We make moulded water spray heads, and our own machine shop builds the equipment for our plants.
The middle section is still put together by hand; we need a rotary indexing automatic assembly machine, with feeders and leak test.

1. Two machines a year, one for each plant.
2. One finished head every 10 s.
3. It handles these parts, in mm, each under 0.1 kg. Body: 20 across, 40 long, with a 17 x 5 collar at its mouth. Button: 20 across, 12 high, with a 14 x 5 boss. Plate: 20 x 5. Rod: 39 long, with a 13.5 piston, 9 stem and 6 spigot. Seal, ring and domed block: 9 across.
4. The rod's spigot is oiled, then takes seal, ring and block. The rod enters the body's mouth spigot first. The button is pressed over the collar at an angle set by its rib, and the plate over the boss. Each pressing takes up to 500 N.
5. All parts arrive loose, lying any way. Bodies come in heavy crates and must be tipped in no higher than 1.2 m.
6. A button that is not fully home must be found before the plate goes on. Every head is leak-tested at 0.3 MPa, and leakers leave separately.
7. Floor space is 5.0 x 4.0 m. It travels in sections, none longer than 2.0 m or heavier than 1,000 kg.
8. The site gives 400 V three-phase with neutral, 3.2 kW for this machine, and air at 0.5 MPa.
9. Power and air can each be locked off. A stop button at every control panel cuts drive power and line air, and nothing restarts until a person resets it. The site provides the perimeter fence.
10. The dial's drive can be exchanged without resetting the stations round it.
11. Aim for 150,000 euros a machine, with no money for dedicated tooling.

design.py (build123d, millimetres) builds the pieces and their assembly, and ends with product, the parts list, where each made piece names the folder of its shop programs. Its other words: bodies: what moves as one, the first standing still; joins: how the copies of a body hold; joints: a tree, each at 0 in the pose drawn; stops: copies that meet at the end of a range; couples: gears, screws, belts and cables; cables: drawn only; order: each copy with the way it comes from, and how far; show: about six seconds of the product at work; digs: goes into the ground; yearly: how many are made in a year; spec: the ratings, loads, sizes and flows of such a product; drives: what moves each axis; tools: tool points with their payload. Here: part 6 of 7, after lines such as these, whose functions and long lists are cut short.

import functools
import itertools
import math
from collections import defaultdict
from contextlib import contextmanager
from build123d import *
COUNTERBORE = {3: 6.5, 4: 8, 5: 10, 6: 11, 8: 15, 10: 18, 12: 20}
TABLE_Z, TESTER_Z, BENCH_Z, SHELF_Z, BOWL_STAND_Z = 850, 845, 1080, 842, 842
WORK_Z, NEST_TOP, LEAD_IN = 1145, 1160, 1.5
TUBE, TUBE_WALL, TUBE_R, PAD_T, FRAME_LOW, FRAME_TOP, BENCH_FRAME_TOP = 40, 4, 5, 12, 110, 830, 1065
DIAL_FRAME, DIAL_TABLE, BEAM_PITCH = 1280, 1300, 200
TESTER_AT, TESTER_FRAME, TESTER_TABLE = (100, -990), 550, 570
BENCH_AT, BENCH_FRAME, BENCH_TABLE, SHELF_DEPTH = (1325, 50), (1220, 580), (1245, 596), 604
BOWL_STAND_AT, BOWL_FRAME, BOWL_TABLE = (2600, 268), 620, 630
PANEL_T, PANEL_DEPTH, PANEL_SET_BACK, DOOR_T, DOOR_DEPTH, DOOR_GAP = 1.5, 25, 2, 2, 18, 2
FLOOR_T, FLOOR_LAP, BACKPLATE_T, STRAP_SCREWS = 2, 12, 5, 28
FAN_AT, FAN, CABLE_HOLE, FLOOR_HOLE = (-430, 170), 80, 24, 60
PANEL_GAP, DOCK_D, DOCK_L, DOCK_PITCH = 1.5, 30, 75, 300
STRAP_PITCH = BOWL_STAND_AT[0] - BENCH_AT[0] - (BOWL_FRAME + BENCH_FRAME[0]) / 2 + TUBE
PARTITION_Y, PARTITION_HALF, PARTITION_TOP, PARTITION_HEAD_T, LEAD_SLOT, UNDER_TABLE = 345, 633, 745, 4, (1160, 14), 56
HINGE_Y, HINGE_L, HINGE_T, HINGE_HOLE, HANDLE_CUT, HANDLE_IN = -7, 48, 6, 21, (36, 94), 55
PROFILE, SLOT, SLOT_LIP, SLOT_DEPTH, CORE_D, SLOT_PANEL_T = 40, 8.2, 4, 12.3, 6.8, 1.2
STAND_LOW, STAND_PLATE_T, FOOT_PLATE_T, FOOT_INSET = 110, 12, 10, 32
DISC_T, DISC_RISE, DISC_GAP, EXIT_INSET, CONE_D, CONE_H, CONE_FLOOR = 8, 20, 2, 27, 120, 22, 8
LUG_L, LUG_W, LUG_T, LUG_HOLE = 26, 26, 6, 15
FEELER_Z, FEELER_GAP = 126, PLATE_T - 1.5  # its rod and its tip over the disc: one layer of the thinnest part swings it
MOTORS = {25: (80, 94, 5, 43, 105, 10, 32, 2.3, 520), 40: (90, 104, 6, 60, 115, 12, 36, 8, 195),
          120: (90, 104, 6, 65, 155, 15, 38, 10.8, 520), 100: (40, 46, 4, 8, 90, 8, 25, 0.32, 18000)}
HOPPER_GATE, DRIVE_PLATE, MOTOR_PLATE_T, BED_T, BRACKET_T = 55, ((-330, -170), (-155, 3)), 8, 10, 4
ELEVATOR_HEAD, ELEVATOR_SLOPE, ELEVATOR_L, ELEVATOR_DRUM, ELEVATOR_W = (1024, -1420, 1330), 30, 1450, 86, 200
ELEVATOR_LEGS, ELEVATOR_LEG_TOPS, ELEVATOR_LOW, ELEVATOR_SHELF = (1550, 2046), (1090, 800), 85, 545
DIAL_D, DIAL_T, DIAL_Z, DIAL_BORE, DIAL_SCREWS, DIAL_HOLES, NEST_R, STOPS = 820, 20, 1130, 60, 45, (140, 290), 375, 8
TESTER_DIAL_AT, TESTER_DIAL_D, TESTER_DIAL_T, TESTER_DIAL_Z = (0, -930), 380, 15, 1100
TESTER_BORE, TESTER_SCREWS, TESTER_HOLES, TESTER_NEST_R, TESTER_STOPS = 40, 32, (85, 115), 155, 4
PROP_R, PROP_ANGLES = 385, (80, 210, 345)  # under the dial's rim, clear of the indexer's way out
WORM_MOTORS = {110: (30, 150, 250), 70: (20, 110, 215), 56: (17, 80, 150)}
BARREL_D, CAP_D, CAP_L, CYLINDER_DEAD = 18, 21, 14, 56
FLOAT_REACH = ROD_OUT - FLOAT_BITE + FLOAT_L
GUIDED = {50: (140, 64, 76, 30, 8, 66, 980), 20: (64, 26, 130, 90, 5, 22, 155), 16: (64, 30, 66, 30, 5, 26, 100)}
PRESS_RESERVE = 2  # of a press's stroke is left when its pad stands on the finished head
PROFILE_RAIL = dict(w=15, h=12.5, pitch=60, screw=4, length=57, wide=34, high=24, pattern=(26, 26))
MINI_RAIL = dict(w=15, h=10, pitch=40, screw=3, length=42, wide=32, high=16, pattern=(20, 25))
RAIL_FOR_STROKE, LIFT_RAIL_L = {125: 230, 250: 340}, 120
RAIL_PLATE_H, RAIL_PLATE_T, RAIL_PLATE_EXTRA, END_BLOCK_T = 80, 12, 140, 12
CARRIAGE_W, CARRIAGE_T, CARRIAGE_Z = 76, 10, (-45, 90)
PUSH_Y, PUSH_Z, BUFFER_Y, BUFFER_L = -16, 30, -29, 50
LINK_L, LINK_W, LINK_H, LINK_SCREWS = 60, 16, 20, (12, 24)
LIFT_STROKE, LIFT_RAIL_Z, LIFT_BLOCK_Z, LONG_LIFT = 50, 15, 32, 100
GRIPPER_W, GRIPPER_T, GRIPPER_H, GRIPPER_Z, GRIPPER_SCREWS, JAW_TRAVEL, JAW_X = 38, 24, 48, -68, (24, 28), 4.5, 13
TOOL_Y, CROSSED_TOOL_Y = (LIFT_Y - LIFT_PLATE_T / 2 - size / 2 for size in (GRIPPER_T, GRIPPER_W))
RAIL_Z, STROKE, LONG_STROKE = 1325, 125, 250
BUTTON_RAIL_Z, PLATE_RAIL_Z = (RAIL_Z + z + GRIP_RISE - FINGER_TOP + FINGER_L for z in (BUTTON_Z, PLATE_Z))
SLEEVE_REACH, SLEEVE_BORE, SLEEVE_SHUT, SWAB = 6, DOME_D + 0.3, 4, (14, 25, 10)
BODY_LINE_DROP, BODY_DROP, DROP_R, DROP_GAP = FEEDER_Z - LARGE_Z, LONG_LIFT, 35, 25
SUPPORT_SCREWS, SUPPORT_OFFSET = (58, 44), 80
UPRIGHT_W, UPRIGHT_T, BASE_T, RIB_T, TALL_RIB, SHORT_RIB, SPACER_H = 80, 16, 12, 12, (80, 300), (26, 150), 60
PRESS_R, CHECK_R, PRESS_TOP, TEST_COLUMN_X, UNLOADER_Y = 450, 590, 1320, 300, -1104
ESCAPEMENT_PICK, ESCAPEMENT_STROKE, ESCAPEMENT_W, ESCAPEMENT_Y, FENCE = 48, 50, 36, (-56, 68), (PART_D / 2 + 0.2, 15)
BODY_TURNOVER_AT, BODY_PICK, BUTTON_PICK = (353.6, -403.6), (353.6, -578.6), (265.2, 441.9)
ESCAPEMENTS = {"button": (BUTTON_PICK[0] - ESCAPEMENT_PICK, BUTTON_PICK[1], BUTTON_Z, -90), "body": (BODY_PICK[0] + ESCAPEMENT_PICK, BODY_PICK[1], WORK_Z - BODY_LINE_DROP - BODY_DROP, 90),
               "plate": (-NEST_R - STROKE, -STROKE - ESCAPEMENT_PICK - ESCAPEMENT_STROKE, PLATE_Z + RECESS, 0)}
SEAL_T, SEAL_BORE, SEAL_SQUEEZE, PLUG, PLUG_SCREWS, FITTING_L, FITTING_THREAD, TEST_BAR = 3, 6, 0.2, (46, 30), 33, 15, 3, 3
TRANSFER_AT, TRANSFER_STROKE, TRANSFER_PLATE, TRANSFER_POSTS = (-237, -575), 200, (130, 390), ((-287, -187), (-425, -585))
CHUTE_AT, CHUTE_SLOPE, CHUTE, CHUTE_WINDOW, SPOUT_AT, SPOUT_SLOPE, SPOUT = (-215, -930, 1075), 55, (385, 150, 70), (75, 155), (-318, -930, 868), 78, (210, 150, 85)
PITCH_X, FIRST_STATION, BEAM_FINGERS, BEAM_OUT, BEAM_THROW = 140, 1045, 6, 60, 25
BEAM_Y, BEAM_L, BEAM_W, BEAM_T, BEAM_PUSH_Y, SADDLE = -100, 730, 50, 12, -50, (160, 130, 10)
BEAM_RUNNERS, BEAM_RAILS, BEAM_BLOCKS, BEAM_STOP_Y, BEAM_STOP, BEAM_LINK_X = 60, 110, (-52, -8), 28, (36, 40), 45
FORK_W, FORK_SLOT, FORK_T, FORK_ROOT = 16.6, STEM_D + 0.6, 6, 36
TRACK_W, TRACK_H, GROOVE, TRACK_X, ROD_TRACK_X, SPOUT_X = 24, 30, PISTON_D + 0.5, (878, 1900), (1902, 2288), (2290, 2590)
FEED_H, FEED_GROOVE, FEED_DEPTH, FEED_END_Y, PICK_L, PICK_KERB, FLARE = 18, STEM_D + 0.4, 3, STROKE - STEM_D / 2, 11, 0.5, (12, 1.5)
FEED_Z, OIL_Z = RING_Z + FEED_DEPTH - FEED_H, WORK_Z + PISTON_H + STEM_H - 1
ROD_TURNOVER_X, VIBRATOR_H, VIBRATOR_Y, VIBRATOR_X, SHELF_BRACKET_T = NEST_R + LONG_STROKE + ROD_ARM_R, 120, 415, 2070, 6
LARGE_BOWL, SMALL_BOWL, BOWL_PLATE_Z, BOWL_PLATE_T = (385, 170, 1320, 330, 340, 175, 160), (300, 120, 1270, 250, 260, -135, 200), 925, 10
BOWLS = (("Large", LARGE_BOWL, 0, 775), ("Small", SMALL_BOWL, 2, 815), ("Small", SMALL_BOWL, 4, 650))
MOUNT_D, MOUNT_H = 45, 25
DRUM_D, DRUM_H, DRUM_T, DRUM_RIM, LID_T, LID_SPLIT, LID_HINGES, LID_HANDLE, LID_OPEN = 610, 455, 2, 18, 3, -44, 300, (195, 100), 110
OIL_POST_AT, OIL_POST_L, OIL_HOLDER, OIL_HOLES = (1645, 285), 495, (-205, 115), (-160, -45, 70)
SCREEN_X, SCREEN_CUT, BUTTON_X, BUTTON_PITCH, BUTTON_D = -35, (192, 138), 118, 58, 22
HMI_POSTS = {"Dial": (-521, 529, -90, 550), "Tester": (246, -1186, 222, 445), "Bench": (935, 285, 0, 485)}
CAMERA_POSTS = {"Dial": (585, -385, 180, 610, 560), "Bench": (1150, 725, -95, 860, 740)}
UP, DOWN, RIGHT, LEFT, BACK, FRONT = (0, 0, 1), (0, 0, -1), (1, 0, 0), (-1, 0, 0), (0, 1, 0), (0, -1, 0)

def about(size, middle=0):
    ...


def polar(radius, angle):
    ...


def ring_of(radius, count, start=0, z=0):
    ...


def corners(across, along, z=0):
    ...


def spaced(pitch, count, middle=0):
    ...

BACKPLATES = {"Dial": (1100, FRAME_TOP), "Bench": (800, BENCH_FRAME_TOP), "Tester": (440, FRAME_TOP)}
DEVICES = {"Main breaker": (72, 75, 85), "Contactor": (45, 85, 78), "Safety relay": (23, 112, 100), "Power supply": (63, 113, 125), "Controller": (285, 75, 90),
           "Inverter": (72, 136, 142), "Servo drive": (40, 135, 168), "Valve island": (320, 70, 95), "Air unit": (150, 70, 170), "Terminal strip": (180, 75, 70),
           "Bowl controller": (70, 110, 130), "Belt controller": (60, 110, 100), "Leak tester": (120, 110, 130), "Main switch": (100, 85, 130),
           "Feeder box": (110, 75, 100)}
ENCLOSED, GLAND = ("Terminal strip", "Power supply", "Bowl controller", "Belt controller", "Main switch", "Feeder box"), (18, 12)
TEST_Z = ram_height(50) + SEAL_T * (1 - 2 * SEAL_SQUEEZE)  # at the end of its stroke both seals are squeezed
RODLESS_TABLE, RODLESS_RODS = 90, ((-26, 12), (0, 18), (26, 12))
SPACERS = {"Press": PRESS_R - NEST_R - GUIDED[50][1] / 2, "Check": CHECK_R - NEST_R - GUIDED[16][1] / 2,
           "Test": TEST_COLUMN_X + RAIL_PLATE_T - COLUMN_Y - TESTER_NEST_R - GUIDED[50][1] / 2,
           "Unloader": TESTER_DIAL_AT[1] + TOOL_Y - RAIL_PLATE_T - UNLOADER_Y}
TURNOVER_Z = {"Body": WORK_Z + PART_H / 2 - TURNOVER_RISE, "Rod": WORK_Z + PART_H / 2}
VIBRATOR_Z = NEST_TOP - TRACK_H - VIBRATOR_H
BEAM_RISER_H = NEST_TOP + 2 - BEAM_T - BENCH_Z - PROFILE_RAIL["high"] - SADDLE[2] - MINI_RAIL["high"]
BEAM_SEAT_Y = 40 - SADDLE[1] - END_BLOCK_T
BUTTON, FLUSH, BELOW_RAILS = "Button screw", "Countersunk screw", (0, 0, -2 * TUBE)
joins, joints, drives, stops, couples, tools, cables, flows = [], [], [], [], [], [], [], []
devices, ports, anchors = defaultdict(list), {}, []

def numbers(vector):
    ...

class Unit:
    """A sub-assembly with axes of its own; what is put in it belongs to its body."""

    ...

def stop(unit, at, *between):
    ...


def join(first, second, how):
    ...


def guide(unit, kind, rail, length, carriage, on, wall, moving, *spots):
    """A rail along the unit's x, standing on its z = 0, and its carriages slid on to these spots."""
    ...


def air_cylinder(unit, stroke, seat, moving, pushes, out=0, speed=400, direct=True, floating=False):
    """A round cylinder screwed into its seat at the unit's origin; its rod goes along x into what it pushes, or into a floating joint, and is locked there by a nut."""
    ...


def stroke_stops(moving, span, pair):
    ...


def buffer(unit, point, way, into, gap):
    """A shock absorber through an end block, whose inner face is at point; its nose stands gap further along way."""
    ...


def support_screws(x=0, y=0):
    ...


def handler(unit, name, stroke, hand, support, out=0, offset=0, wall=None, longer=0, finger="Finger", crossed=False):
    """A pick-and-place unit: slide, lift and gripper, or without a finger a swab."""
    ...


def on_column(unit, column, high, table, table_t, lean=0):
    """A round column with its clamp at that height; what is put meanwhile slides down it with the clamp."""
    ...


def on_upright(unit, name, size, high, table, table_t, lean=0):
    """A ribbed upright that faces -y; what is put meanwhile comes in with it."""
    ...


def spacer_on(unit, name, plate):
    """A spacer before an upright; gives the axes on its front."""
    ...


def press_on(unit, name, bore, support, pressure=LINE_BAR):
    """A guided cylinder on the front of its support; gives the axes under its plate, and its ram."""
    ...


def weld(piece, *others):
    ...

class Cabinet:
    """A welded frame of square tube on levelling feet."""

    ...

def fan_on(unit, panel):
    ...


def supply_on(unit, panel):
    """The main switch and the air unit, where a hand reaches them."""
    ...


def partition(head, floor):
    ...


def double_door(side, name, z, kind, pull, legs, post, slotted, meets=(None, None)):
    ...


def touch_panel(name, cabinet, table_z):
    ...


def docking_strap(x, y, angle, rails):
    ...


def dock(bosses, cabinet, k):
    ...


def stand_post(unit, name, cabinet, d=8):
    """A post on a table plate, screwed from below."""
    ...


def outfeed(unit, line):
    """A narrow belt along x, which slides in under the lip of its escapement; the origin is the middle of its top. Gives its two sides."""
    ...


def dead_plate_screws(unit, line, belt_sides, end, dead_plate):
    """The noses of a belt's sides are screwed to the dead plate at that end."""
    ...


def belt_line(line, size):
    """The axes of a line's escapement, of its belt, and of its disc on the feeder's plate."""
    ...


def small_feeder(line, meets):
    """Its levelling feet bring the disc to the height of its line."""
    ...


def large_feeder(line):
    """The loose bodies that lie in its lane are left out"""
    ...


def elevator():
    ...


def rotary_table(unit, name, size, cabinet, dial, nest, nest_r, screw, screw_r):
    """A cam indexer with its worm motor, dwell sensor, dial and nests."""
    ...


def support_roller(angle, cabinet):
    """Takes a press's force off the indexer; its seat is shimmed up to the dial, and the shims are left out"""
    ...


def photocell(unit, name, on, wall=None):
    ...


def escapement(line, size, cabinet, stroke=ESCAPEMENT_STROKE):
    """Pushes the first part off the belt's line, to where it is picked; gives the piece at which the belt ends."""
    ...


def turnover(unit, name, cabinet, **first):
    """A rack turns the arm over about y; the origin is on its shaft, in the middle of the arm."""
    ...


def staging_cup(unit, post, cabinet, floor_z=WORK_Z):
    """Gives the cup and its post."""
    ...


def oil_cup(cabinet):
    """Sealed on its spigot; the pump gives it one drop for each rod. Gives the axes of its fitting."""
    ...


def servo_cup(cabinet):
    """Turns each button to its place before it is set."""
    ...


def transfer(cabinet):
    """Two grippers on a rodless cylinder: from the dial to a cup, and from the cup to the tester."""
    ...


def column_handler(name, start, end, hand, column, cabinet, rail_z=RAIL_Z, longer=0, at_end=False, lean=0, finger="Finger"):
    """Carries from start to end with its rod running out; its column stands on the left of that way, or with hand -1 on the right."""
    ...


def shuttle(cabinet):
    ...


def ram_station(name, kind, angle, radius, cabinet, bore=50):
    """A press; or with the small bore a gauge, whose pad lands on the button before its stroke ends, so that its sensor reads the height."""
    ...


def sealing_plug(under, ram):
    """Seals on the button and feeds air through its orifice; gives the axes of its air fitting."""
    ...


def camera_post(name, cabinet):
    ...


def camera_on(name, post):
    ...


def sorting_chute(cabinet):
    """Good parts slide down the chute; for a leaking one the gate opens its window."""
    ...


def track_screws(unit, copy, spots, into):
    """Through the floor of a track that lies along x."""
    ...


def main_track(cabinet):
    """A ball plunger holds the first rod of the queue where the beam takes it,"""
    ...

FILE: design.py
def walking_beam(cabinet):
    """Forks take the rods, carry them one pitch on, hold them under the hands, and go back clear of them."""
    unit = Unit().inner((FIRST_STATION + PITCH_X * BEAM_FINGERS / 2, BEAM_Y, BENCH_Z))
    at, level, span = PITCH_X / 2 - BEAM_OUT, PROFILE_RAIL["high"], (-BEAM_OUT, PITCH_X - BEAM_OUT)
    sliding = unit.joint("beam slide", "slide", LEFT, span)
    runners = guide(unit, PROFILE_RAIL, "Rail 340", RAIL_FOR_STROKE[LONG_STROKE], "Rail block", cabinet.plate, cabinet.t, sliding, *about(BEAM_RUNNERS, at))
    saddle_at, top = sliding.inner((at, 0, level)), SADDLE[2]
    with saddle_at.aside(UP, 20):
        saddle = saddle_at.put("Saddle")
        link = saddle_at.put("Beam link", (BEAM_LINK_X, BEAM_PUSH_Y, 0), way=DOWN, travel=20)
        saddle_at.screws(4, [(BEAM_LINK_X - x, BEAM_PUSH_Y, top) for x in (25, 50)], DOWN, saddle, top, link, sunk=4.5)
    for middle, runner in zip(about(BEAM_RUNNERS), runners):
        saddle_at.screws(4, [(middle + x, y, top) for x, y, _ in corners(*PROFILE_RAIL["pattern"])], DOWN, saddle, top, runner, sunk=3, bite=5)
    seat_x = PITCH_X / 2 + BEAM_LINK_X + FLOAT_REACH
    seat = unit.put("Table seat", (seat_x, BEAM_PUSH_Y, 0), travel=20)
    unit.screws(6, [(seat_x - END_BLOCK_T / 2, BEAM_PUSH_Y + y, -cabinet.t) for y in about(32)], UP, cabinet.plate, cabinet.t, seat, then=BELOW_RAILS)
    air_cylinder(unit.inner((seat_x, BEAM_PUSH_Y, level - LINK_H / 2), (0, 0, 180)), PITCH_X, seat, sliding, link, BEAM_OUT, floating=True)
    gap = (RAIL_PLATE_EXTRA - CARRIAGE_W) / 2
    for side, value in zip((1, -1), span):
        face = side * ((PITCH_X + SADDLE[0]) / 2 + gap)
        spot = unit.inner((face + side * END_BLOCK_T / 2, BEAM_STOP_Y, 0))
        end = spot.put("Beam stop", travel=20)
        spot.screws(6, [(0, y, -cabinet.t) for y in about(22)], UP, cabinet.plate, cabinet.t, end, then=BELOW_RAILS)
        stop(sliding, value, saddle, buffer(unit, (face, BEAM_STOP_Y, level + top / 2), (-side, 0, 0), end, gap))

    crossing = saddle_at.joint("beam throw", "slide", BACK, (0, BEAM_THROW))
    rail_y = 40 - LIFT_RAIL_L / 2
    runners = [runner for x in about(BEAM_RAILS) for runner in guide(saddle_at.inner((x, rail_y, top), (0, 0, 90)), MINI_RAIL, "Lift rail", LIFT_RAIL_L, "Lift block", saddle, top,
                                                                     crossing, *(y - rail_y for y in BEAM_BLOCKS))]
    deck = crossing.inner((0, 0, top + MINI_RAIL["high"]))
    riser = deck.put("Beam riser", travel=20)
    for (u, v), runner in zip(itertools.product(about(BEAM_RAILS), BEAM_BLOCKS), runners):
        deck.screws(3, [(u + x, v + y, BEAM_RISER_H) for y, x, _ in corners(*MINI_RAIL["pattern"])], DOWN, riser, BEAM_RISER_H, runner, sunk=BEAM_RISER_H - 6.5, bite=3.5)
    seat = saddle_at.put("Beam seat", (0, BEAM_SEAT_Y, 0), way=FRONT, travel=20)
    saddle_at.screws(4, [(x, BEAM_SEAT_Y, top / 2) for x in about(24)], BACK, seat, END_BLOCK_T, saddle, bite=8)
    nose = saddle_at.inner((0, BEAM_SEAT_Y, top + MINI_RAIL["high"] + BEAM_RISER_H / 2), (0, 0, 90))
    stroke_stops(crossing, (0, BEAM_THROW), air_cylinder(nose, BEAM_THROW, seat, crossing, riser, speed=150))  # throttled to 0.03 J at its caps

    above = deck.inner((0, 0, BEAM_RISER_H + BEAM_T))
    beam = above.put("Walking beam", (0, 0, -BEAM_T), travel=20)
    above.screws(5, corners(60, 24), DOWN, beam, BEAM_T, riser, sunk=5.5)
    for k, x in enumerate(spaced(PITCH_X, BEAM_FINGERS)):
        finger = above.put("Beam finger" if k else "Twin finger", (x, 0, 0), travel=20)
        above.screws(4, [(x, y, FORK_T) for y in about(20)], DOWN, finger, FORK_T, beam, BEAM_T)


def bowl_on_mounts(unit, kind, radius, plate, t):
    """The drive floats on three rubber mounts, as the bowl's counter-mass."""
    spots = ring_of(radius, 3, 90)
    with unit.aside(UP, 30):
        pair = unit.lay(f"{kind} bowl drive"), unit.lay(f"{kind} bowl")
        unit.step(pair)
        for x, y, _ in spots:
            unit.tapped(pair[0], (x, y, MOUNT_H), UP, 8, 14)
        mounts = [unit.put("Bowl mount", spot, way=DOWN, travel=16) for spot in spots]
    unit.screws(8, ring_of(radius, 3, 90, -t), UP, plate, t, mounts, bite=9)
    return pair


def bowl_line(k, track_name, shelf):
    """A vibratory bowl on its plate, and the track on its vibrator that leads to a handler."""
    kind, size, station, y = BOWLS[k]
    x = FIRST_STATION + station * PITCH_X
    spot = Unit().inner((x, VIBRATOR_Y, FEED_Z - VIBRATOR_H), (0, 0, 90))
    post = stand_post(spot.inner((0, 0, SHELF_Z - FEED_Z + VIBRATOR_H)), "Vibrator post", shelf, 12)
    vibrator = spot.put("Linear vibrator", travel=20)
    spot.screws(6, [(0, v, 16) for v in about(43)], DOWN, vibrator, 16, post, sunk=2)
    start = Unit().inner((x, FEED_END_Y, FEED_Z), (0, 0, 90))
    rail = start.put(track_name, travel=20)
    start.screws(3, [(VIBRATOR_Y - FEED_END_Y + u, v, FEED_H) for u in (-45, 20) for v in about((TRACK_W + FEED_GROOVE) / 2)], DOWN, rail, FEED_H, vibrator, bite=7)
    photocell(start.inner((0, 0, FEED_H - FEED_DEPTH), (0, 0, 90)), f"bowl {k + 1}", rail)  # its face stops the first part under the gripper
    unit, studs = Unit().inner((x - size[5], y, BOWL_PLATE_Z)), corners(size[4] - 40, size[4] - 40)
    posts = []
    for u, v, _ in studs:
        unit.tapped(shelf.plate, (u, v, SHELF_Z - BOWL_PLATE_Z), DOWN, 8, 10, shelf.t)
        posts.append(unit.put("Spacer stud", (u, v, SHELF_Z - BOWL_PLATE_Z), travel=15))
    with unit.aside(UP, 60):
        plate = unit.put(f"{kind} bowl plate", (0, 0, -BOWL_PLATE_T))
        pair = bowl_on_mounts(unit, kind, size[3] / 2 - 25, plate, BOWL_PLATE_T)
        rim = size[2] - BOWL_PLATE_Z
        unit.screws(6, [(0, 0, rim + FLOOR_T)], DOWN, unit.put(f"{kind} bowl lid", (0, 0, rim)), FLOOR_T, pair[1])
    unit.screws(6, studs, DOWN, plate, BOWL_PLATE_T, posts)
    return unit, spot


def rod_bowl(cabinet):
    """The rods' bowl in its sound cover."""
    unit = cabinet.unit.inner((0, 0, BOWL_STAND_Z))
    pair = bowl_on_mounts(unit, "Rod", 160, cabinet.plate, cabinet.t)
    spots = [unit.inner(turn=(0, 0, angle)).inner((DRUM_D / 2, 0, 0)) for angle in range(36, 360, 90)]
    with unit.aside(UP, DRUM_H):
        cover = unit.put("Sound cover")
        lugs, rim = [spot.put("Wall lug", way=RIGHT, travel=10) for spot in spots], unit.put("Cover rim", (0, 0, DRUM_H))
        weld(cover, rim, *lugs)
    for spot, lug in zip(spots, lugs):
        spot.screws(6, [(LUG_HOLE, 0, LUG_T)], DOWN, lug, LUG_T, cabinet.plate, cabinet.t)
    start = Unit().inner((SPOUT_X[0], 0, NEST_TOP - TRACK_H))
    track_screws(start, start.put("Rod spout", way=LEFT, travel=200), [BOWL_STAND_AT[0] - SPOUT_X[0] - x for x in (25, 60)], pair[1])
    top = unit.inner((0, 0, DRUM_H + 2 * LID_T), (0, 0, LID_SPLIT))
    lid = top.joint("bowl lid", "hinge", RIGHT, (0, LID_OPEN), (0, 0, -HINGE_Y), holds_by="hand")
    halves, hinges = [], []
    with top.aside(UP, 20):
        for half in (top.inner(turn=(0, 0, 180)), lid):
            with half.aside(UP, 20):
                halves.append(half.put("Half lid", (0, 0, -LID_T)))
                handle = half.put("Bridge handle", (0, LID_HANDLE[0], 0))
                half.screws(5, [(x, LID_HANDLE[0], -LID_T) for x in about(LID_HANDLE[1])], UP, halves[-1], LID_T, handle)
        for x in about(LID_HINGES):
            spot = top.aimed((x, 0, 0), LEFT, BACK)
            hinges.append((spot.lay("Lid hinge"), spot.riding(lid).lay("Lid hinge leaf")))
            spot.step(hinges[-1], FRONT, 20)
            for side, owner, leaf, sheet in zip((-1, 1), (top, lid), hinges[-1], halves):
                spot.riding(owner).bolts(5, [(side * HINGE_HOLE, -HINGE_T, z) for z in about(28)], BACK, [leaf, sheet], HINGE_T + LID_T, FLUSH)
    top.screws(3, [(*polar(DRUM_D / 2 - 14, angle), 0) for angle in spaced(35, 5, 270)], DOWN, halves[0], LID_T, rim, LID_T)
    stop(lid, 0, halves[1], rim)
    stop(lid, LID_OPEN, *hinges[0][::-1])


def oiler(cabinet):
    unit = Unit().inner((*OIL_POST_AT, BENCH_Z))
    post, top = stand_post(unit, "Oil post", cabinet), unit.inner((0, 0, OIL_POST_L + BED_T))
    with top.aside(UP, 20):
        holder = top.put("Pot holder", (0, 0, -BED_T))
        middle = sum(OIL_HOLES[:2]) / 2
        top.screws(4, [(middle + x, 28, 0) for x in about(28)], DOWN, holder, BED_T, top.put("Oil pump", (middle, 30, -BED_T), way=DOWN, travel=20))
    top.screws(8, [(0, 0, 0)], DOWN, holder, BED_T, post)
    join(top.put("Oil syringe", (OIL_HOLES[1], 50, 0), travel=175), holder, "rests")


# ---------------------------------------------------------------- the cell, in the order of assembly

# Dial cabinet
main = Cabinet((0, 0), (DIAL_FRAME, DIAL_FRAME), FRAME_TOP, "Cabinet leg", ["Dial cabinet rail"] * 2)
for beam_x in about(BEAM_PITCH):
    weld(main.unit.aimed((beam_x, TUBE - DIAL_FRAME / 2, FRAME_TOP - TUBE / 2), BACK, UP).put("Dial cabinet rail", way=RIGHT, travel=45), main.high[0], main.high[2])
partition_head = main.unit.put("Partition head", (0, PARTITION_Y, 0), way=DOWN, travel=45)
weld(partition_head, main.high[1], main.high[3])
join(main.unit.put("Slot edging", (0, PARTITION_Y, FRAME_TOP - UNDER_TABLE), way=FRONT, travel=10), partition_head, "glue")
main.panel(2, "Dial cabinet panel", supply_on)
backplate_axes, main_backplate = main.controls("Dial", [(620, ["Main breaker", "Contactor", "Contactor", "Safety relay", "Power supply", "Controller", "Inverter", "Servo drive"]),
                                                        (420, ["Valve island", "Valve island"]), (265, ["Terminal strip"])])
cord_grip = backplate_axes.inner((-490, 0, 400))
cord_grip.screws(4, [(x, -3, 0) for x in about(31)], BACK, cord_grip.put("Cord grip", way=FRONT, travel=20), 3, main_backplate, BACKPLATE_T, head=BUTTON)
cabinet_floor = main.unit.put("Cabinet floor", (0, 0, FRAME_LOW + TUBE), travel=20)
for side_k in (1, 3):
    main.sides[side_k][0].screws(4, [(x, TUBE - 7.5, FRAME_LOW + TUBE + FLOOR_T) for x in spaced(500, 3)], DOWN, cabinet_floor, FLOOR_T, main.low[side_k], TUBE_WALL, bite=4, head=BUTTON)
sill = main.sides[0][0].inner((0, TUBE / 2, FRAME_LOW + TUBE))
with sill.aside(UP, 20):
    sill.put("Cabinet sill", (5 + TUBE - DIAL_FRAME / 2, 0, PROFILE / 2), (0, 90, 0))
    sill_nuts = sill.slot_nuts([(x, 0, 0) for x in about(800)], DOWN, RIGHT)
for sill_x in about(800):
    sill.hole(main.low[0], (sill_x, 0, -TUBE), UP, (COUNTERBORE[6], TUBE_WALL))
sill.screws(6, [(x, 0, -TUBE_WALL) for x in about(800)], UP, main.low[0], TUBE_WALL, sill_nuts, 9, bite=8, then=(0, 0, -TUBE))
main.table("Dial table", TABLE_Z)
for roller_angle in (90, 225):
    support_roller(roller_angle, main)
for prop_angle in PROP_ANGLES:  # threads for the loose props that carry the dial while its drive is exchanged
    Unit().tapped(main.plate, (*polar(PROP_R, prop_angle), TABLE_Z), DOWN, 8, main.t, main.t)
turnover(Unit().inner((*BODY_TURNOVER_AT, TURNOVER_Z["Body"]), (0, 0, 90)), "body", main)

rotary_table(Unit().inner((0, 0, TABLE_Z)), "dial", 110, main, "Dial", "Nest", NEST_R, 12, DIAL_SCREWS)
servo_cup(main)
staging_cup(Unit().inner((0, TRANSFER_AT[1], TABLE_Z)), "Dial cup post", main)
escapements = {"button": escapement("button", "small", main), "body": escapement("body", "large", main),
               "plate": escapement("plate", "small", main, 2 * ESCAPEMENT_STROKE)}
transfer(main)
stations = {"check": ram_station("check", "Check", 135, CHECK_R, main, 16)}
touch_panel("Dial", main, TABLE_Z)
dial_camera_post = camera_post("Dial", main)
main.panel(1, "Dial cabinet panel")
main.panel(3, "Service panel", fan_on)
partition(partition_head, cabinet_floor)

# Leak tester
with Unit().aside(FRONT, 300):
    tester = Cabinet(TESTER_AT, (TESTER_FRAME, TESTER_FRAME), FRAME_TOP, "Cabinet leg", ["Tester rail"] * 2)
    tester_bosses = tester.docking_bosses(2, DOCK_PITCH, [tester.low[2], tester.high[2]] * 2)
    tester.panel(2, "Tester panel")
    tester.controls("Tester", [(620, ["Inverter", "Controller"]), (420, ["Valve island"]), (260, ["Terminal strip", "Leak tester"])])
    for side_k in (3, 0):
        tester.panel(side_k, "Tester panel")
    tester.table("Tester table", TESTER_Z)
    rotary_table(Unit().inner((*TESTER_DIAL_AT, TESTER_Z)), "tester dial", 70, tester, "Tester dial", "Tester nest", TESTER_NEST_R, 8, TESTER_SCREWS)
    sorting_chute(tester)
    stations["test clamp"] = Unit().inner((TEST_COLUMN_X, TESTER_DIAL_AT[1], TESTER_Z), (0, 0, -90))
    with on_column(stations["test clamp"], "Tester column", TEST_Z - TESTER_Z, tester.plate, tester.t) as (face, holder):
        face = face.inner((0, RAIL_PLATE_T, 0))
        test_spacer = face.put("Test spacer", way=FRONT, travel=20)
        face.screws(6, support_screws(y=-SPACERS["Test"]), BACK, test_spacer, SPACERS["Test"], holder, sunk=12.5, bite=10)
        test_port = sealing_plug(*press_on(face.inner((0, -SPACERS["Test"], 0)), "test clamp", 50, test_spacer))
    stations["unloader"] = Unit().inner((SUPPORT_OFFSET - TESTER_NEST_R - STROKE / 2, UNLOADER_Y, TESTER_Z), (0, 0, 180))
    with on_upright(stations["unloader"], "Tester upright", "Short", RAIL_Z - TESTER_Z, tester.plate, tester.t) as (face, holder):
        face, holder = spacer_on(face, "Unloader", holder)
        handler(face.inner((SUPPORT_OFFSET, -RAIL_PLATE_T, 0)), "unloader", STROKE, -1, holder, STROKE, -SUPPORT_OFFSET)
    touch_panel("Tester", tester, TESTER_Z)
    tester.cover(1, "Tester cover")
dock(tester_bosses, main, 0)

# Linear bench, with the bowls' shelf behind it
with Unit().aside(RIGHT, 300):
    bench = Cabinet(BENCH_AT, BENCH_FRAME, BENCH_FRAME_TOP, "Bench leg", ("Bench rail", "Bench cross rail"))
    bench_post = bench.sides[0][0].put("Bench post", (0, TUBE / 2, FRAME_LOW + TUBE), way=FRONT, travel=45)
    weld(bench_post, bench.low[0], bench.high[0])
    bench_bosses = bench.docking_bosses(3, BENCH_FRAME[1] - TUBE, [leg for leg in bench.legs_of(3) for _ in range(2)])
    shelf = Cabinet((BENCH_AT[0], BENCH_AT[1] + BENCH_FRAME[1]), BENCH_FRAME, FRAME_TOP, "Cabinet leg", ("Bench rail", "Bench cross rail"), 2)
    weld(shelf.legs[0], bench.legs[3])
    weld(shelf.legs[1], bench.legs[2])
    bench.panel(2, "Bench back panel", comes_from=BACK)
    bench.controls("Bench", [(880, ["Bowl controller"] * 4 + ["Power supply"]), (650, ["Controller", "Valve island"]), (420, ["Terminal strip"])])
    for side_k in (1, 3):
        bench.panel(side_k, "Bench end panel")
    bench.table("Bench table", BENCH_Z)
    shelf.table("Bowl shelf", SHELF_Z)
    main_track(bench)
    turnover(Unit().inner((ROD_TURNOVER_X, 0, TURNOVER_Z["Rod"]), (0, 0, 180)), "rod", bench, after={"rod load slide": -LONG_STROKE})
    walking_beam(bench)
    bowl_lines = [bowl_line(k, name, shelf) for k, name in enumerate(("Ring track", "Ring track", "Seal track"))]
    oil_port = oil_cup(bench)
    for station, (number, hand, out) in {"block": (0, 1, 0), "ring": (2, -1, STROKE), "oil": (5, -1, 0), "seal": (4, -1, 0)}.items():
        spot = Unit().inner((FIRST_STATION + number * PITCH_X, STROKE / 2, BENCH_Z), (0, 0, -90 * hand))
        queue = station != "oil"
        stations[station] = spot.inner((-hand * SUPPORT_OFFSET, RAIL_PLATE_T - (CROSSED_TOOL_Y if queue else TOOL_Y), 0))
        with on_upright(stations[station], "Bench upright", "Short", RAIL_Z - BENCH_Z, bench.plate, bench.t, lean=0 if queue else 0.07) as (face, holder):
            handler(face.inner((hand * SUPPORT_OFFSET, -RAIL_PLATE_T, 0)), station, STROKE, hand, holder, out, -hand * SUPPORT_OFFSET, UPRIGHT_T,
                    finger="Ring finger" if queue else None, crossed=queue)
    oiler(bench)
    stations["bench camera"] = camera_on("Bench", camera_post("Bench", shelf))
    touch_panel("Bench", bench, BENCH_Z)
    ledge = Unit().inner((BENCH_AT[0] + BENCH_TABLE[0] / 2, 0, BENCH_Z))
    with ledge.aside(RIGHT, 55):
        ledge_bracket = ledge.put("Vibrator bracket")
        weld(ledge_bracket, *(ledge.put("Bracket cheek", (0, y, 0), way=(0, y, 0), travel=10) for y in about(76 + SHELF_BRACKET_T)))
    ledge.screws(6, [(x - 27, y, SHELF_BRACKET_T) for x, y, _ in corners(28, 50)], DOWN, ledge_bracket, SHELF_BRACKET_T, bench.plate, bench.t, bite=10)
    rod_line = Unit().inner((VIBRATOR_X, 0, VIBRATOR_Z))
    rod_vibrator = rod_line.put("Linear vibrator", travel=20)
    rod_line.screws(6, [(0, y, 16) for y in about(43)], DOWN, rod_vibrator, 16, ledge_bracket, SHELF_BRACKET_T, sunk=2)
    track_at = Unit().inner((ROD_TRACK_X[0], 0, NEST_TOP - TRACK_H))
    rod_track = track_at.put("Rod track", travel=20)
    track_screws(track_at, rod_track, [VIBRATOR_X - ROD_TRACK_X[0] + x for x in (-45, 20)], rod_vibrator)
    for rod_x in spaced(GROOVE, 4, 40):
        join(track_at.put("Work rod", (rod_x, 0, WORK_Z + TRACK_H - NEST_TOP), travel=20), rod_track, "rests")
    for side_k in (1, 3):
        shelf.panel(side_k, "Shelf end panel")
    shelf.cover(2, "Shelf back panel")
    double_door(bench.sides[0][0], "Bench door", bench.middle, "Bench", "White pull", bench.legs_of(0), bench_post, False)
dock(bench_bosses, main, 1)

# The rods' bowl
with Unit().aside(RIGHT, 300):
    bowl_stand = Cabinet(BOWL_STAND_AT, (BOWL_FRAME, BOWL_FRAME), FRAME_TOP, "Cabinet leg", ["Bowl stand rail"] * 2)
    for side_k in (0, 1, 3):
        bowl_stand.panel(side_k, "Bowl stand panel")
    bowl_stand.table("Bowl table", BOWL_STAND_Z)
    rod_bowl(bowl_stand)
    bowl_stand.cover(2, "Bowl stand cover")
docking_strap(BENCH_AT[0] + (BENCH_FRAME[0] - TUBE + STRAP_PITCH) / 2, BOWL_STAND_AT[1], -90, (bench.low[1], bowl_stand.low[3]))

# The belts to the dial, and the feeders that slide up to them
belt_axes = {line: belt_line(line, size)[1] for line, size in (("button", "small"), ("plate", "small"), ("body", "large"))}
belt_sides = {}
for line_name, line_axes in belt_axes.items():
    belt_sides[line_name] = outfeed(line_axes, line_name)
    dead_plate_screws(line_axes, line_name, belt_sides[line_name], 1, escapements[line_name])
feeders = {"button": small_feeder("button", ((56.1, main.plate), (54.5, "Motor 40-1"))), "plate": small_feeder("plate", (None, (50.6, "Motor 40-2"))), "body": large_feeder("body")}
for line_name, line_axes in belt_axes.items():
    dead_plate_screws(line_axes, line_name, belt_sides[line_name], -1, feeders[line_name][0])
elevator_floor, elevator_shelf = elevator()

# Stations round the dial
stations |= {
    "body pick": column_handler("body pick", BODY_PICK, Vector(BODY_PICK) + (0, STROKE), 1, "Low column", main, RAIL_Z - BODY_LINE_DROP - BODY_DROP, LONG_LIFT),
    "body load": column_handler("body load", polar(NEST_R + STROKE, 315), polar(NEST_R, 315), -1, "Column", main, at_end=True),
    "rod load": column_handler("rod load", polar(NEST_R, 0), polar(NEST_R + LONG_STROKE, 0), -1, "Tall column", main, longer=LONG_LIFT, at_end=True, finger="Narrow finger"),
    "button pick": column_handler("button pick", BUTTON_PICK, polar(NEST_R + STROKE, 45), 1, "Column", main, BUTTON_RAIL_Z),
    "button load": column_handler("button load", polar(NEST_R + STROKE, 45), polar(NEST_R, 45), 1, "Tall column", main, BUTTON_RAIL_Z, LONG_LIFT, at_end=True),
    "shuttle": shuttle(main),
    "plate load": column_handler("plate load", polar(NEST_R + STROKE, 180), polar(NEST_R, 180), 1, "Tall column", main, PLATE_RAIL_Z, LONG_LIFT, lean=0.25),
    "button press": ram_station("button press", "Press", 90, PRESS_R, main),
    "plate press": ram_station("plate press", "Press", 225, PRESS_R, main)}
stations["dial camera"] = camera_on("Dial", dial_camera_post)

# ---------------------------------------------------------------- cables and air lines

# A lead is a whole cable with all its cores, the earth among them; leads that are tied in one loom are drawn along one line
POWER, SIGNAL, AIR, EARTH = "black rubber", "grey plastic", "#3c8cdc plastic", "#9cc01c plastic"
FLOOR, LANE = Unit(), -190
LOOM_TIE = (CAP_L / 2 - LIFT_STROKE - CYLINDER_DEAD, 30, 48)  # beside a lift cylinder's upper port, in its axes


def lead(d, finish, *corners_on):
    """A lead along (unit, point) corners, bent at four diameters where there is room."""
    spots, through = [unit.point(p) for unit, p in corners_on], []
    for (unit, _), (other, _), k in zip(corners_on, corners_on[1:], range(len(spots))):
        way = spots[k + 1] - spots[k]
        bend, along = min(4 * d, way.length / 2), way.normalized()
        ends = [(unit, spots[k] + along * bend * (k > 0)), (other, spots[k + 1] - along * bend * (k < len(spots) - 2))]
        through += [[u.body, numbers(p), numbers(along)] for u, p in ends[:1 + ((ends[1][1] - ends[0][1]).length > 1)]]
    cables.append({"d": d, "finish": finish, "through": through})


def along(unit, *points):
    return [(unit, p) for p in points]


def terminal(cabinet, name, k=0, side=1, x=0):
    """From a device's upper or lower terminals out to the lane before the backplate."""
    _, deep, high = DEVICES[name]
    y, z = -0.85 * deep, side * (high / 2 + 45)
    end = high / 2 + GLAND[1] if name in ENCLOSED else 0.35 * high
    return along(devices[cabinet, name][k], (x, y, side * end), (x, y, z), (x, LANE, z))


def below(point, z):
    unit, p = point
    return FLOOR, (*tuple(unit.point(p))[:2], z)


def output(cabinet, name, k=0, x=0):
    """From a device up to the space under the table."""
    start = terminal(cabinet, name, k, 1, x)
    return [*start, below(start[-1], BACKPLATES[cabinet][1] - UNDER_TABLE)]


def bush(unit, x, y, plate, t, name="Cable bush", d=CABLE_HOLE):
    """A bushed hole in a plate whose top is the unit's z = 0; gives the way up through it."""
    unit.hole(plate, (x, y, 0), DOWN, (d, t))
    join(unit.put(name, (x, y, 0), travel=12), plate, "press")
    return along(unit, (x, y, -t - UNDER_TABLE))


def table_bush(unit, x, y, cabinet):
    return bush(unit, x, y, cabinet.plate, cabinet.t)


def valve(cabinet):
    """The next free valve of that cabinet; the last of each island, with its regulator, is kept for the presses and the sorting gate."""
    valves_used[cabinet] += 1
    island, place = divmod(valves_used[cabinet] - 1, 15)
    return output(cabinet, "Valve island", island, 19 * place - 142)


def cylinder_ports(name, cabinet, route, over=1):
    """Two tubes along route to the speed controllers of a round cylinder, and the lead of its reed switches; they pass above it, or with -1 below."""
    (unit, stroke), start = ports[name], valve(cabinet) + route
    entry = (unit.at.inverse() * Pos(route[-1][0].point(route[-1][1]))).position
    for x in (-CAP_L / 2, CAP_L / 2 - stroke - CYLINDER_DEAD):
        behind = [(u, 22, 30 * over) for u in (-25, x) if u <= -25]
        if entry.X < -25:  # the loom rises between the ports
            behind = behind[-1:]
        elif entry.Y < -42:  # it comes along the ports' side
            behind = []
        lead(4, AIR, *start, *along(unit, *behind, (x, -42, 30 * over), (x, -42, 0), (x, -22, 0)))
    lead(3, SIGNAL, *output(cabinet, "Controller"), *route, *along(unit, *[(-25, 22, 30 * over)] * (entry.Z * over > 0), (-25, 22, 0), (-25, BARREL_D / 2, 0)))


def lift_leads(name, cabinet, route, grippers):
    """The tubes of the lift and of each gripper come from valves of their own, and hang with the reed switches' leads in a loop from the route's end to the carriage."""
    unit, top = ports[f"{name} lift"][0], LOOM_TIE[0]
    loop, start = route + along(unit, LOOM_TIE, (top, -48, 48)), valve(cabinet)
    for x in (top, -CAP_L / 2):
        lead(4, AIR, *start, *loop, *along(unit, (x, -48, 0), (x, -22, 0)))
    signals = output(cabinet, "Controller") + loop
    lead(3, SIGNAL, *signals, *along(unit, (top / 2, -48, 0), (top / 2, -BARREL_D / 2, 0)))
    for gripper_name, tied in zip(grippers, (loop[:-1], loop)):  # to a second gripper they pass in front of the cylinder
        hand, start = ports[f"{gripper_name} gripper"][0], valve(cabinet)
        tie = (hand.at.inverse() * Pos(unit.point(tied[-1][1]))).position
        for d, finish, source, x in ((4, AIR, start, -5), (4, AIR, start, 5), (3, SIGNAL, output(cabinet, "Controller"), 12)):
            knee = Vector(x, -30, tie.Z)
            bow = knee + (tie - knee) / 3 + (0, 0, LIFT_STROKE), knee + (0, 0, LIFT_STROKE / 2)  # it stands one stroke over the carriage's tie, and sinks with the lift
            lead(d, finish, *source, *tied, *along(hand, *bow, (x, -30, GRIPPER_H + 70), (x, -4, GRIPPER_H + 30), (x, -4, GRIPPER_H)))


def loom_riser(name, foot):
    """A handler's loom rises from foot to three quarters of a stroke from the carriage, so that its loop only slackens as the slide runs."""
    travel, start = next(joint for joint in joints if joint["name"] == f"{name} slide"), foot[0].point(foot[1])
    tie, way = ports[f"{name} lift"][0].point(LOOM_TIE), Vector(travel["axis"])
    x, y, _ = start + way * ((tie - start).dot(way) + 0.75 * sum(travel["range"]))
    return along(FLOOR, (x, y, tie.Z - 60), (x, y, tie.Z))


def handler_leads(name, cabinet_name, cabinet, x, y, lifts=True, across=()):
    unit = stations[name]
    cylinder = ports[f"{name} slide"][0]
    high, over = cylinder.at.position.Z - unit.at.position.Z, round(cylinder.way(UP).Z)
    hole = table_bush(unit, x, y, cabinet)
    cylinder_ports(f"{name} slide", cabinet_name, hole + along(unit, *[(u, y, high + 30 * over) for u in (x, *across)]), over)
    if lifts:
        foot = unit, (x, y, high - PUSH_Z * over + 80)
        lift_leads(name, cabinet_name, hole + [foot, *loom_riser(name, foot)], [name] if f"{name} gripper" in ports else [])


def ram_leads(name, cabinet_name, cabinet, x, y, air=None):
    unit, (fixed, bore) = stations[name], ports[name]
    wide, _, high = GUIDED[bore][:3]
    air, hole = air or valve(cabinet_name), table_bush(unit, x, y, cabinet)
    for d, finish, start, z in ((6, AIR, air, 14), (6, AIR, air, high - 14), (3, SIGNAL, output(cabinet_name, "Controller"), high / 2)):
        lead(d, finish, *start, *hole, (unit, (x, y, fixed.at.position.Z - unit.at.position.Z + z)), *along(fixed, (max(wide, UPRIGHT_W) / 2 + 26, 0, z), (wide / 2, 0, z)))
    return hole[0]


def outside(name, x=0):
    """From under a unit on the dial cabinet's back, down to the floor."""
    start = terminal("Dial", name, 0, -1, x)[:1]
    return [*start, below(start[0], 8)]


def to_earth(stud):
    """Into the barrel of a ring terminal."""
    return along(stud, (45, 0, 30), (30, 0, 2), (16, 0, 2))


def motor_end(name):
    """Into the end cap of a gear motor."""
    unit, watts = ports[name]
    end = -MOTORS[watts][3] - MOTORS[watts][4]
    return along(unit, (0, 0, end - 30), (0, 0, end))


def worm_end(name):
    unit, size = ports[name]
    k = size / 70
    end = 75 * k + WORM_MOTORS[size][2]
    return along(unit, (end + 40, 32 * k, 57 * k), (end, 32 * k, 57 * k))


def from_table(end, cabinet):
    """Up through a bushed hole under the first point of end."""
    return table_bush(FLOOR.inner(below(end[0], cabinet.top + cabinet.t)[1]), 0, 0, cabinet) + end


valves_used = defaultdict(int)
bush(FLOOR.inner((0, 400, FRAME_LOW + TUBE + FLOOR_T)), 0, 0, cabinet_floor, FLOOR_T, "Floor grommet", FLOOR_HOLE)
OUTLET = along(FLOOR, (0, 400, 230), (0, 400, 8))
BRANCH, AIR_MAIN = terminal("Dial", "Terminal strip", 0, -1) + OUTLET[1:], outside("Air unit", -50) + OUTLET[1:]

# Supply, and the wiring on the backplates
lead(12, POWER, (FLOOR, (500, 1000, 8)), *outside("Main switch", 24)[::-1])
lead(12, POWER, *outside("Main switch", -24), *OUTLET[::-1], *along(cord_grip, (0, -120, -170), (0, -6, -70), (0, -6, 70)), *terminal("Dial", "Main breaker", side=-1)[1::-1])
lead(10, AIR, (FLOOR, (310, 1000, 8)), *outside("Air unit", 50)[::-1])
lead(10, AIR, *outside("Air unit", -50), *along(FLOOR, (-16, 400, 8), (-16, 400, 230)), *terminal("Dial", "Valve island", side=-1)[::-1])
lead(5, SIGNAL, *terminal("Dial", "Safety relay", side=-1), *OUTLET, *outside("Air unit")[::-1])
for box, d, finish, first, second in (
        ("Dial", 8, POWER, ("Main breaker", 0), ("Contactor", 0)), ("Dial", 8, POWER, ("Contactor", 0, -1), ("Contactor", 1, -1)),
        ("Dial", 8, POWER, ("Contactor", 1), ("Inverter", 0)), ("Dial", 6, POWER, ("Contactor", 1), ("Servo drive", 0)),
        ("Dial", 8, POWER, ("Contactor", 1, -1), ("Terminal strip", 0)), ("Dial", 6, POWER, ("Main breaker", 0), ("Power supply", 0)),
        ("Dial", 5, SIGNAL, ("Power supply", 0, -1), ("Safety relay", 0, -1)), ("Dial", 5, SIGNAL, ("Safety relay", 0), ("Contactor", 0)),
        ("Dial", 5, SIGNAL, ("Safety relay", 0), ("Contactor", 1)), ("Dial", 5, SIGNAL, ("Safety relay", 0, -1), ("Controller", 0, -1)),
        ("Dial", 5, SIGNAL, ("Safety relay", 0, -1), ("Terminal strip", 0)), ("Dial", 5, SIGNAL, ("Power supply", 0, -1), ("Terminal strip", 0)),
        ("Dial", 5, SIGNAL, ("Controller", 0, -1), ("Terminal strip", 0)), ("Dial", 3, EARTH, ("Main breaker", 0, -1), ("Terminal strip", 0)),
        ("Tester", 5, SIGNAL, ("Controller", 0), ("Inverter", 0)), ("Tester", 5, SIGNAL, ("Controller", 0, -1), ("Leak tester", 0)),
        ("Tester", 6, AIR, ("Valve island", 0, -1), ("Leak tester", 0)), ("Bench", 5, SIGNAL, ("Terminal strip", 0), ("Controller", 0, -1)),
        ("Dial", 5, SIGNAL, ("Power supply", 0, -1), ("Controller", 0, -1)), ("Dial", 5, SIGNAL, ("Controller", 0, -1), ("Inverter", 0, -1)),
        ("Dial", 5, SIGNAL, ("Controller", 0, -1), ("Servo drive", 0, -1)), ("Dial", 8, SIGNAL, ("Controller", 0, -1), ("Valve island", 0)),
        ("Dial", 8, SIGNAL, ("Controller", 0, -1), ("Valve island", 1)),
        ("Dial", 10, AIR, ("Valve island", 0, -1), ("Valve island", 1, -1)), ("Tester", 8, POWER, ("Terminal strip", 0), ("Inverter", 0, -1)),
        ("Tester", 5, SIGNAL, ("Terminal strip", 0), ("Controller", 0, -1)), ("Tester", 8, SIGNAL, ("Controller", 0, -1), ("Valve island", 0)),
        ("Bench", 6, POWER, ("Terminal strip", 0), ("Power supply", 0, -1)), ("Bench", 5, SIGNAL, ("Power supply", 0, -1), ("Controller", 0)),
        ("Bench", 8, SIGNAL, ("Controller", 0, -1), ("Valve island", 0, -1)), *(("Bench", 6, POWER, ("Terminal strip", 0), ("Bowl controller", k, -1)) for k in range(4)),
        *(("Bench", 3, SIGNAL, ("Controller", 0), ("Bowl controller", k, -1)) for k in range(4))):
    lead(d, finish, *terminal(box, *first), *terminal(box, *second)[::-1])
lead(5, POWER, *terminal("Dial", "Terminal strip"), *along(main.sides[3][0].inner((FAN_AT[0], PANEL_SET_BACK, main.middle + FAN_AT[1])), (0, 70, 0), (0, PANEL_T + 25, 0)))
for box in ("Tester", "Bench"):
    for d, finish, source, target in ((10, POWER, BRANCH, ("Terminal strip", 0, -1)), (7, SIGNAL, BRANCH, ("Terminal strip", 0, -1)), (8, AIR, AIR_MAIN + along(FLOOR, (0, 300, 8)), ("Valve island", 0, -1, 140))):
        far_end = terminal(box, *target)[::-1]
        lead(d, finish, *source, below(far_end[0], 8), *far_end)
for box, cabinet in (("Dial", main), ("Tester", tester), ("Bench", bench)):
    up, stud = output(box, "Terminal strip"), to_earth(cabinet.earth)
    lead(3, EARTH, *up, below(stud[0], cabinet.top - UNDER_TABLE), *stud)

# Touch panels and their buttons
for box in HMI_POSTS:
    post_axes, face = ports[f"{box} panel"]
    rise = along(post_axes, (0, 0, -UNDER_TABLE - 20), (0, 0, HMI_POSTS[box][3] + 45))
    lead(6, SIGNAL, *output(box, "Controller"), *rise, *along(face, (SCREEN_X, 56, -30), (SCREEN_X, 34, -30)))
    lead(5, SIGNAL, *output(box, "Safety relay" if box == "Dial" else "Terminal strip"), *rise, *along(face, (BUTTON_X - 40, 62, 0), (BUTTON_X, 62, 0), (BUTTON_X, 45, 0)))
    lead(3, SIGNAL, *output(box, "Safety relay" if box == "Dial" else "Terminal strip"), *rise, *along(face, *[(x, y, -BUTTON_PITCH) for x, y in ((BUTTON_X - 40, 62), (BUTTON_X, 62), (BUTTON_X, 45))]))
    for button_z, core in itertools.product(about(2 * BUTTON_PITCH), about(8)):
        lead(2, SIGNAL, *along(face, *[(x, y, z + core) for x, y, z in ((SCREEN_X + 70, 34, button_z / 2), (SCREEN_X + 70, 56, button_z / 2), (BUTTON_X, 56, button_z), (BUTTON_X, 45, button_z))]))

# Dials, servo and cameras
for box, cabinet, table in (("Dial", main, "dial"), ("Tester", tester, "tester dial")):
    lead(9, POWER, *output(box, "Inverter"), *from_table(worm_end(table), cabinet))
    lead(4, SIGNAL, *output(box, "Controller"), *from_table(along(ports[f"{table} sensor"][0], (45, 80, 64), (0, 80, 64), (0, 80, 12), (0, 60, 12)), cabinet))
lead(8, POWER, *output("Dial", "Servo drive"), *from_table(motor_end("button spindle"), main))
shelf_way = along(FLOOR, (BENCH_AT[0] - 300, BENCH_AT[1] + 60, 8), (BENCH_AT[0] - 300, BENCH_AT[1] + BENCH_FRAME[1], 8))
for box, cabinet, way_round in (("Dial", main, output("Dial", "Controller")), ("Bench", shelf, terminal("Bench", "Controller") + shelf_way)):
    camera_axes, camera_z = stations[f"{box.lower()} camera"], CAMERA_POSTS[box][4] + 34
    lead(5, SIGNAL, *way_round, *from_table(along(camera_axes, (40, -20, camera_z + 30), (105, 22, camera_z + 30), (105, 22, camera_z)), cabinet))

# Stations
for station, spot in (("body pick", (0, 72)), ("body load", (-45, 60)), ("rod load", (-45, 60)), ("button pick", (0, 72)), ("button load", (0, 72)), ("plate load", (0, 72))):
    handler_leads(station, "Dial", main, *spot)
handler_leads("shuttle", "Dial", main, 72, -20, False)
handler_leads("unloader", "Tester", tester, -62, 66, across=[70])
for station in ("block", "ring", "seal", "oil"):
    handler_leads(station, "Bench", bench, -58 if station == "block" else 58, 14)
ram_leads("check", "Dial", main, 62, 30)
for island, station in enumerate(("button press", "plate press")):
    ram_leads(station, "Dial", main, 62, 30, output("Dial", "Valve island", island, 140))
test_hole = ram_leads("test clamp", "Tester", tester, 72, 0)
lead(4, AIR, *output("Tester", "Leak tester", x=30), test_hole, below(test_hole, NEST_TOP), *along(test_port, (60, 0, FITTING_L + 25), (0, 0, FITTING_L + 25), (0, 0, FITTING_L - 10)))
for station, box, cabinet in (("button escapement", "Dial", main), ("plate escapement", "Dial", main), ("body escapement", "Dial", main), ("body turnover rack", "Dial", main),
                              ("rod turnover rack", "Bench", bench), ("beam slide", "Bench", bench)):
    spot = {"button escapement": (-12, 24, 30), "body escapement": (-45, 0, -30), "body turnover rack": (-45, 20, 30), "rod turnover rack": (115, -50, 30), "beam slide": (-60, 25, 30)}.get(station, (-45, 24, -30))
    cylinder_ports(station, box, from_table(along(ports[station][0], spot), cabinet), int(math.copysign(1, spot[2])))
cylinder_ports("beam throw", "Bench", along(FLOOR, *[(BENCH_AT[0] + 60, BENCH_AT[1] + y, BENCH_Z + z) for y, z in ((-215, -70), (-215, 12), (-275, 12), (-275, 90))]))
transfer_axes = ports["transfer slide"][0]
transfer_valve, transfer_start = valve("Dial"), from_table(along(transfer_axes, (95, 60, -60)), main)
for end_y in about(TRANSFER_STROKE + RODLESS_TABLE + 25):
    lead(4, AIR, *transfer_valve, *transfer_start, *along(transfer_axes, (75, end_y, -30), (75, end_y, 18), (40, end_y, 18)))
lead(3, SIGNAL, *output("Dial", "Controller"), *transfer_start, *along(transfer_axes, (75, end_y, -30), (75, end_y, 28), (40, end_y, 28)))
lift_leads("transfer", "Dial", transfer_start + along(transfer_axes, (95, 60, -25), (-85, 60, -25), (-85, 60, 200)), ["transfer dial", "transfer tester"])
gate_axes, gate_l = ports["sorting gate"][0], GUIDED[20][2]
for d, finish, source, port_z in ((4, AIR, terminal("Tester", "Valve island", 0, 1, 140), 14), (4, AIR, terminal("Tester", "Valve island", 0, 1, 140), gate_l - 14),
                                  (3, SIGNAL, terminal("Tester", "Controller", 0, -1), gate_l / 2)):
    lead(d, finish, *source, *along(FLOOR, (-100, CHUTE_AT[1] + 100, 70), (-300, CHUTE_AT[1] + 100, 70)), *along(gate_axes, (100, -10, port_z), (GUIDED[20][0] / 2, 0, port_z)))
for station, box, cabinet in (*((line, "Dial", main) for line in ESCAPEMENTS), ("rod", "Bench", bench), *((f"bowl {k + 1}", "Bench", bench) for k in range(3))):
    lead(3, SIGNAL, *output(box, "Controller"), *from_table(along(ports[f"{station} photocell"][0], (0, 32, 0), (0, 11, 0)), cabinet))
lead(3, SIGNAL, *output("Dial", "Controller"), *from_table(along(ports["spindle photocell"][0], (50, 32, 0), (0, 32, 0), (0, 11, 0)), main))

# Bowls, vibrators and the oil pump
for k, (bowl_axes, vibrator_axes) in enumerate(bowl_lines):
    bowl_r, bowl_edge = BOWLS[k][1][3] / 2, BOWLS[k][1][4] / 2
    source = terminal("Bench", "Bowl controller", k) + shelf_way
    lead(6, POWER, *source, *from_table(along(bowl_axes, (0, -bowl_edge - 28, 40), (0, -bowl_r, 40)), shelf))
    lead(5, POWER, *source, *from_table(along(vibrator_axes, (0, 52, 45), (0, 15, 45)), shelf))
rod_axes = bowl_stand.unit.inner((0, 0, BOWL_STAND_Z))
stand_way = along(FLOOR, (BENCH_AT[0] + 300, BENCH_AT[1] + 60, 8), (*BOWL_STAND_AT, 8))
lead(7, POWER, *terminal("Bench", "Bowl controller", 3), *stand_way, *from_table(along(rod_axes, (-236, 0, 60), (-200, 0, 60)), bowl_stand))
lead(3, EARTH, *terminal("Bench", "Terminal strip", 0, -1), *stand_way, *to_earth(bowl_stand.earth))
lead(5, POWER, *output("Bench", "Bowl controller", 3), *from_table(along(rod_line, (-205, 62, 100), (0, 62, 100), (0, 30, 85), (0, 30, 45), (0, 15, 45)), bench))
oil_axes = FLOOR.inner((*OIL_POST_AT, BENCH_Z + OIL_POST_L))
pump_x = sum(OIL_HOLES[:2]) / 2
lead(4, SIGNAL, *output("Bench", "Controller"), *from_table(along(oil_axes, (-75, 0, -190), (pump_x, 30, -150), (pump_x, 30, -90)), bench))
lead(3, "clear", *along(oil_axes, (OIL_HOLES[1], 50, -155), (OIL_HOLES[1], 50, -180), (pump_x, -55, -180), (pump_x, -55, -60), (pump_x, -40, -60)))
lead(3, "clear", *along(oil_axes, (pump_x + 16, -25, -60), (pump_x + 40, -25, -60), (100, -60, -100)),
     *along(oil_port, (0, 0, FITTING_L + 40), (0, 0, FITTING_L - 10)))

# Feeders and elevator
PAST_TESTER = along(FLOOR, (520, -900, 8), (760, -1040, 8))

for line_name, (_, feeder_plate, disc_axes, wall_r) in feeders.items():
    controllers = [along(axes, (0, 110, 0), (0, 150, 0)) for axes in devices[line_name, "Speed controller"]]
    for d, finish, source, gland_x in ((8, POWER, BRANCH, 0), (6, SIGNAL, BRANCH, 24), (6, AIR, AIR_MAIN, -24)):
        inlet = terminal(line_name, "Feeder box", 0, -1, gland_x)[:2]
        lead(d, finish, *source, *PAST_TESTER * (line_name == "body"), below(inlet[1], 8), *inlet[::-1])
    mains, signals, air = (terminal(line_name, "Feeder box", 0, 1, gland_x)[:2] for gland_x in (0, 24, -24))
    for controller in controllers:
        lead(5, POWER, *mains, below(mains[1], 600), below(controller[1], 600), *controller[::-1])
    bond, stud = ports[f"{line_name} panel earth"][0], ports[f"{line_name} earth"][0]
    lead(3, EARTH, *mains, *along(stud, (45, -30, 30)) * (line_name == "body"), *to_earth(stud))
    lead(3, EARTH, *mains, below(mains[1], 600), below((bond, (45, 0, 150)), 600), (bond, (45, 0, 150)), *to_earth(bond))
    lead(6, POWER, *controllers[0], below(controllers[0][1], 620), *motor_end(f"{line_name} disc"))
    stop_end = along(ports[f"{line_name} stop"][0], (140, 90, 0), (0, 90, 0), (0, 45, 0))  # it rises beside the speed controllers
    lead(5, SIGNAL, *BRANCH, *PAST_TESTER * (line_name == "body"), below(stop_end[0], 8), *stop_end)
    under_sill = [below((disc_axes, (120, -100, 0)), 590)]
    for source, part in ((controllers[-1], "belt"), (mains, "wiper")):
        end = motor_end(f"{line_name} {part}")
        lead(6, POWER, *source, below(source[1], 590), *under_sill * (part == "belt"), below(end[0], 590), *end)
    if line_name != "body":
        end = motor_end(f"{line_name} hopper belt")
        lead(6, POWER, *controllers[1], *bush(FLOOR.inner(below(end[0], disc_axes.at.position.Z)[1]), 0, 0, feeder_plate, STAND_PLATE_T), *end)
    feeler_end = along(disc_axes, (24, wall_r + 45, 235), (13, wall_r - 92, 235), (13, wall_r - 92, DISC_RISE + FEELER_Z + 22))
    fibre_end, jet_end = (along(ports[f"{line_name} {part}"][0], (0, 0, FITTING_L + 35), (0, 0, z)) for part, z in (("fibre sensor", FITTING_L), ("air fitting", FITTING_L - 10)))
    for d, finish, source, end in ((3, SIGNAL, signals, feeler_end), (3, SIGNAL, signals, fibre_end), (4, AIR, air, jet_end)):
        lead(d, finish, *source, below(source[1], 590), below(end[0], 590), *end)
belt_control = terminal("Elevator", "Belt controller")[:2]
elevator_end = worm_end("elevator")
for sheet_copy, sheet_z in ((elevator_floor, ELEVATOR_LOW + PROFILE), (elevator_shelf, ELEVATOR_SHELF)):
    bush(FLOOR.inner(below(belt_control[1], sheet_z + FLOOR_T)[1]), 0, 0, sheet_copy, FLOOR_T)
elevator_feed = terminal("Elevator", "Belt controller", 0, -1)[:2]
for d, finish in ((8, POWER), (4, SIGNAL)):
    lead(d, finish, *BRANCH, *PAST_TESTER, *along(FLOOR, (1100, -1050, 8), (1400, ELEVATOR_HEAD[1], 8)), below(elevator_feed[1], 8), elevator_feed[0])
lead(3, EARTH, *elevator_feed, *to_earth(ports["elevator earth"][0]))
lead(6, POWER, belt_control[0], below(belt_control[1], ELEVATOR_SHELF + 60), (FLOOR, (ELEVATOR_LEGS[0] + 50, ELEVATOR_HEAD[1] + 205, ELEVATOR_SHELF + 60)),
     (FLOOR, (ELEVATOR_LEGS[0] + 50, ELEVATOR_HEAD[1] + 205, 970)), *elevator_end)


# ---------------------------------------------------------------- one cycle

# Each hand's slide where it picks, and where it sets down
FIRST_HANDS = {**dict.fromkeys(("body pick", "button pick", "plate load", "block", "seal", "oil"), (0, STROKE)), "ring": (-STROKE, 0), "unloader": (0, -STROKE)}
LOADERS = {"body load": (-STROKE, 0), "button load": (-STROKE, 0), "rod load": (0, -LONG_STROKE)}
PICK, PLACE = 0, 1
GRIPS, ROD_LANDS = {"rod load": 1.6, **dict.fromkeys(("block", "ring", "seal"), SLEEVE_SHUT)}, 37.5  # the jaws' travel onto their work; the rod's fingers land on the body
RAMS = {**dict.fromkeys(("button press", "check", "plate press"), GUIDED[50][3] - PRESS_RESERVE), "test clamp": GUIDED[50][3]}
RUNNING = {**{f"{line} {part}": speed for line in ESCAPEMENTS for part, speed in (("disc", 420), ("wiper", 200), ("belt", 150))},
           "button hopper belt": 120, "plate hopper belt": 120, "elevator": 120}


def lifts(hands, down):
    return {f"{name} lift": LIFT_STROKE * down for name in hands}


def jaws(hands, shut):
    return {f"{name} jaw {k}": GRIPS.get(name, 3.3) * shut for name in hands for k in (1, 2)}


def slides(hands, end):
    return {f"{name} slide": ends[end] for name, ends in hands.items()}


def back_to_rest(*moves):
    return {name: 0 for move in moves for name in move}


TWIN = ("transfer dial", "transfer tester")
PUSHES = {"button escapement": ESCAPEMENT_STROKE, "body escapement": ESCAPEMENT_STROKE}
FIRST_JAWS = [name for name in (*FIRST_HANDS, *TWIN) if name != "oil"]
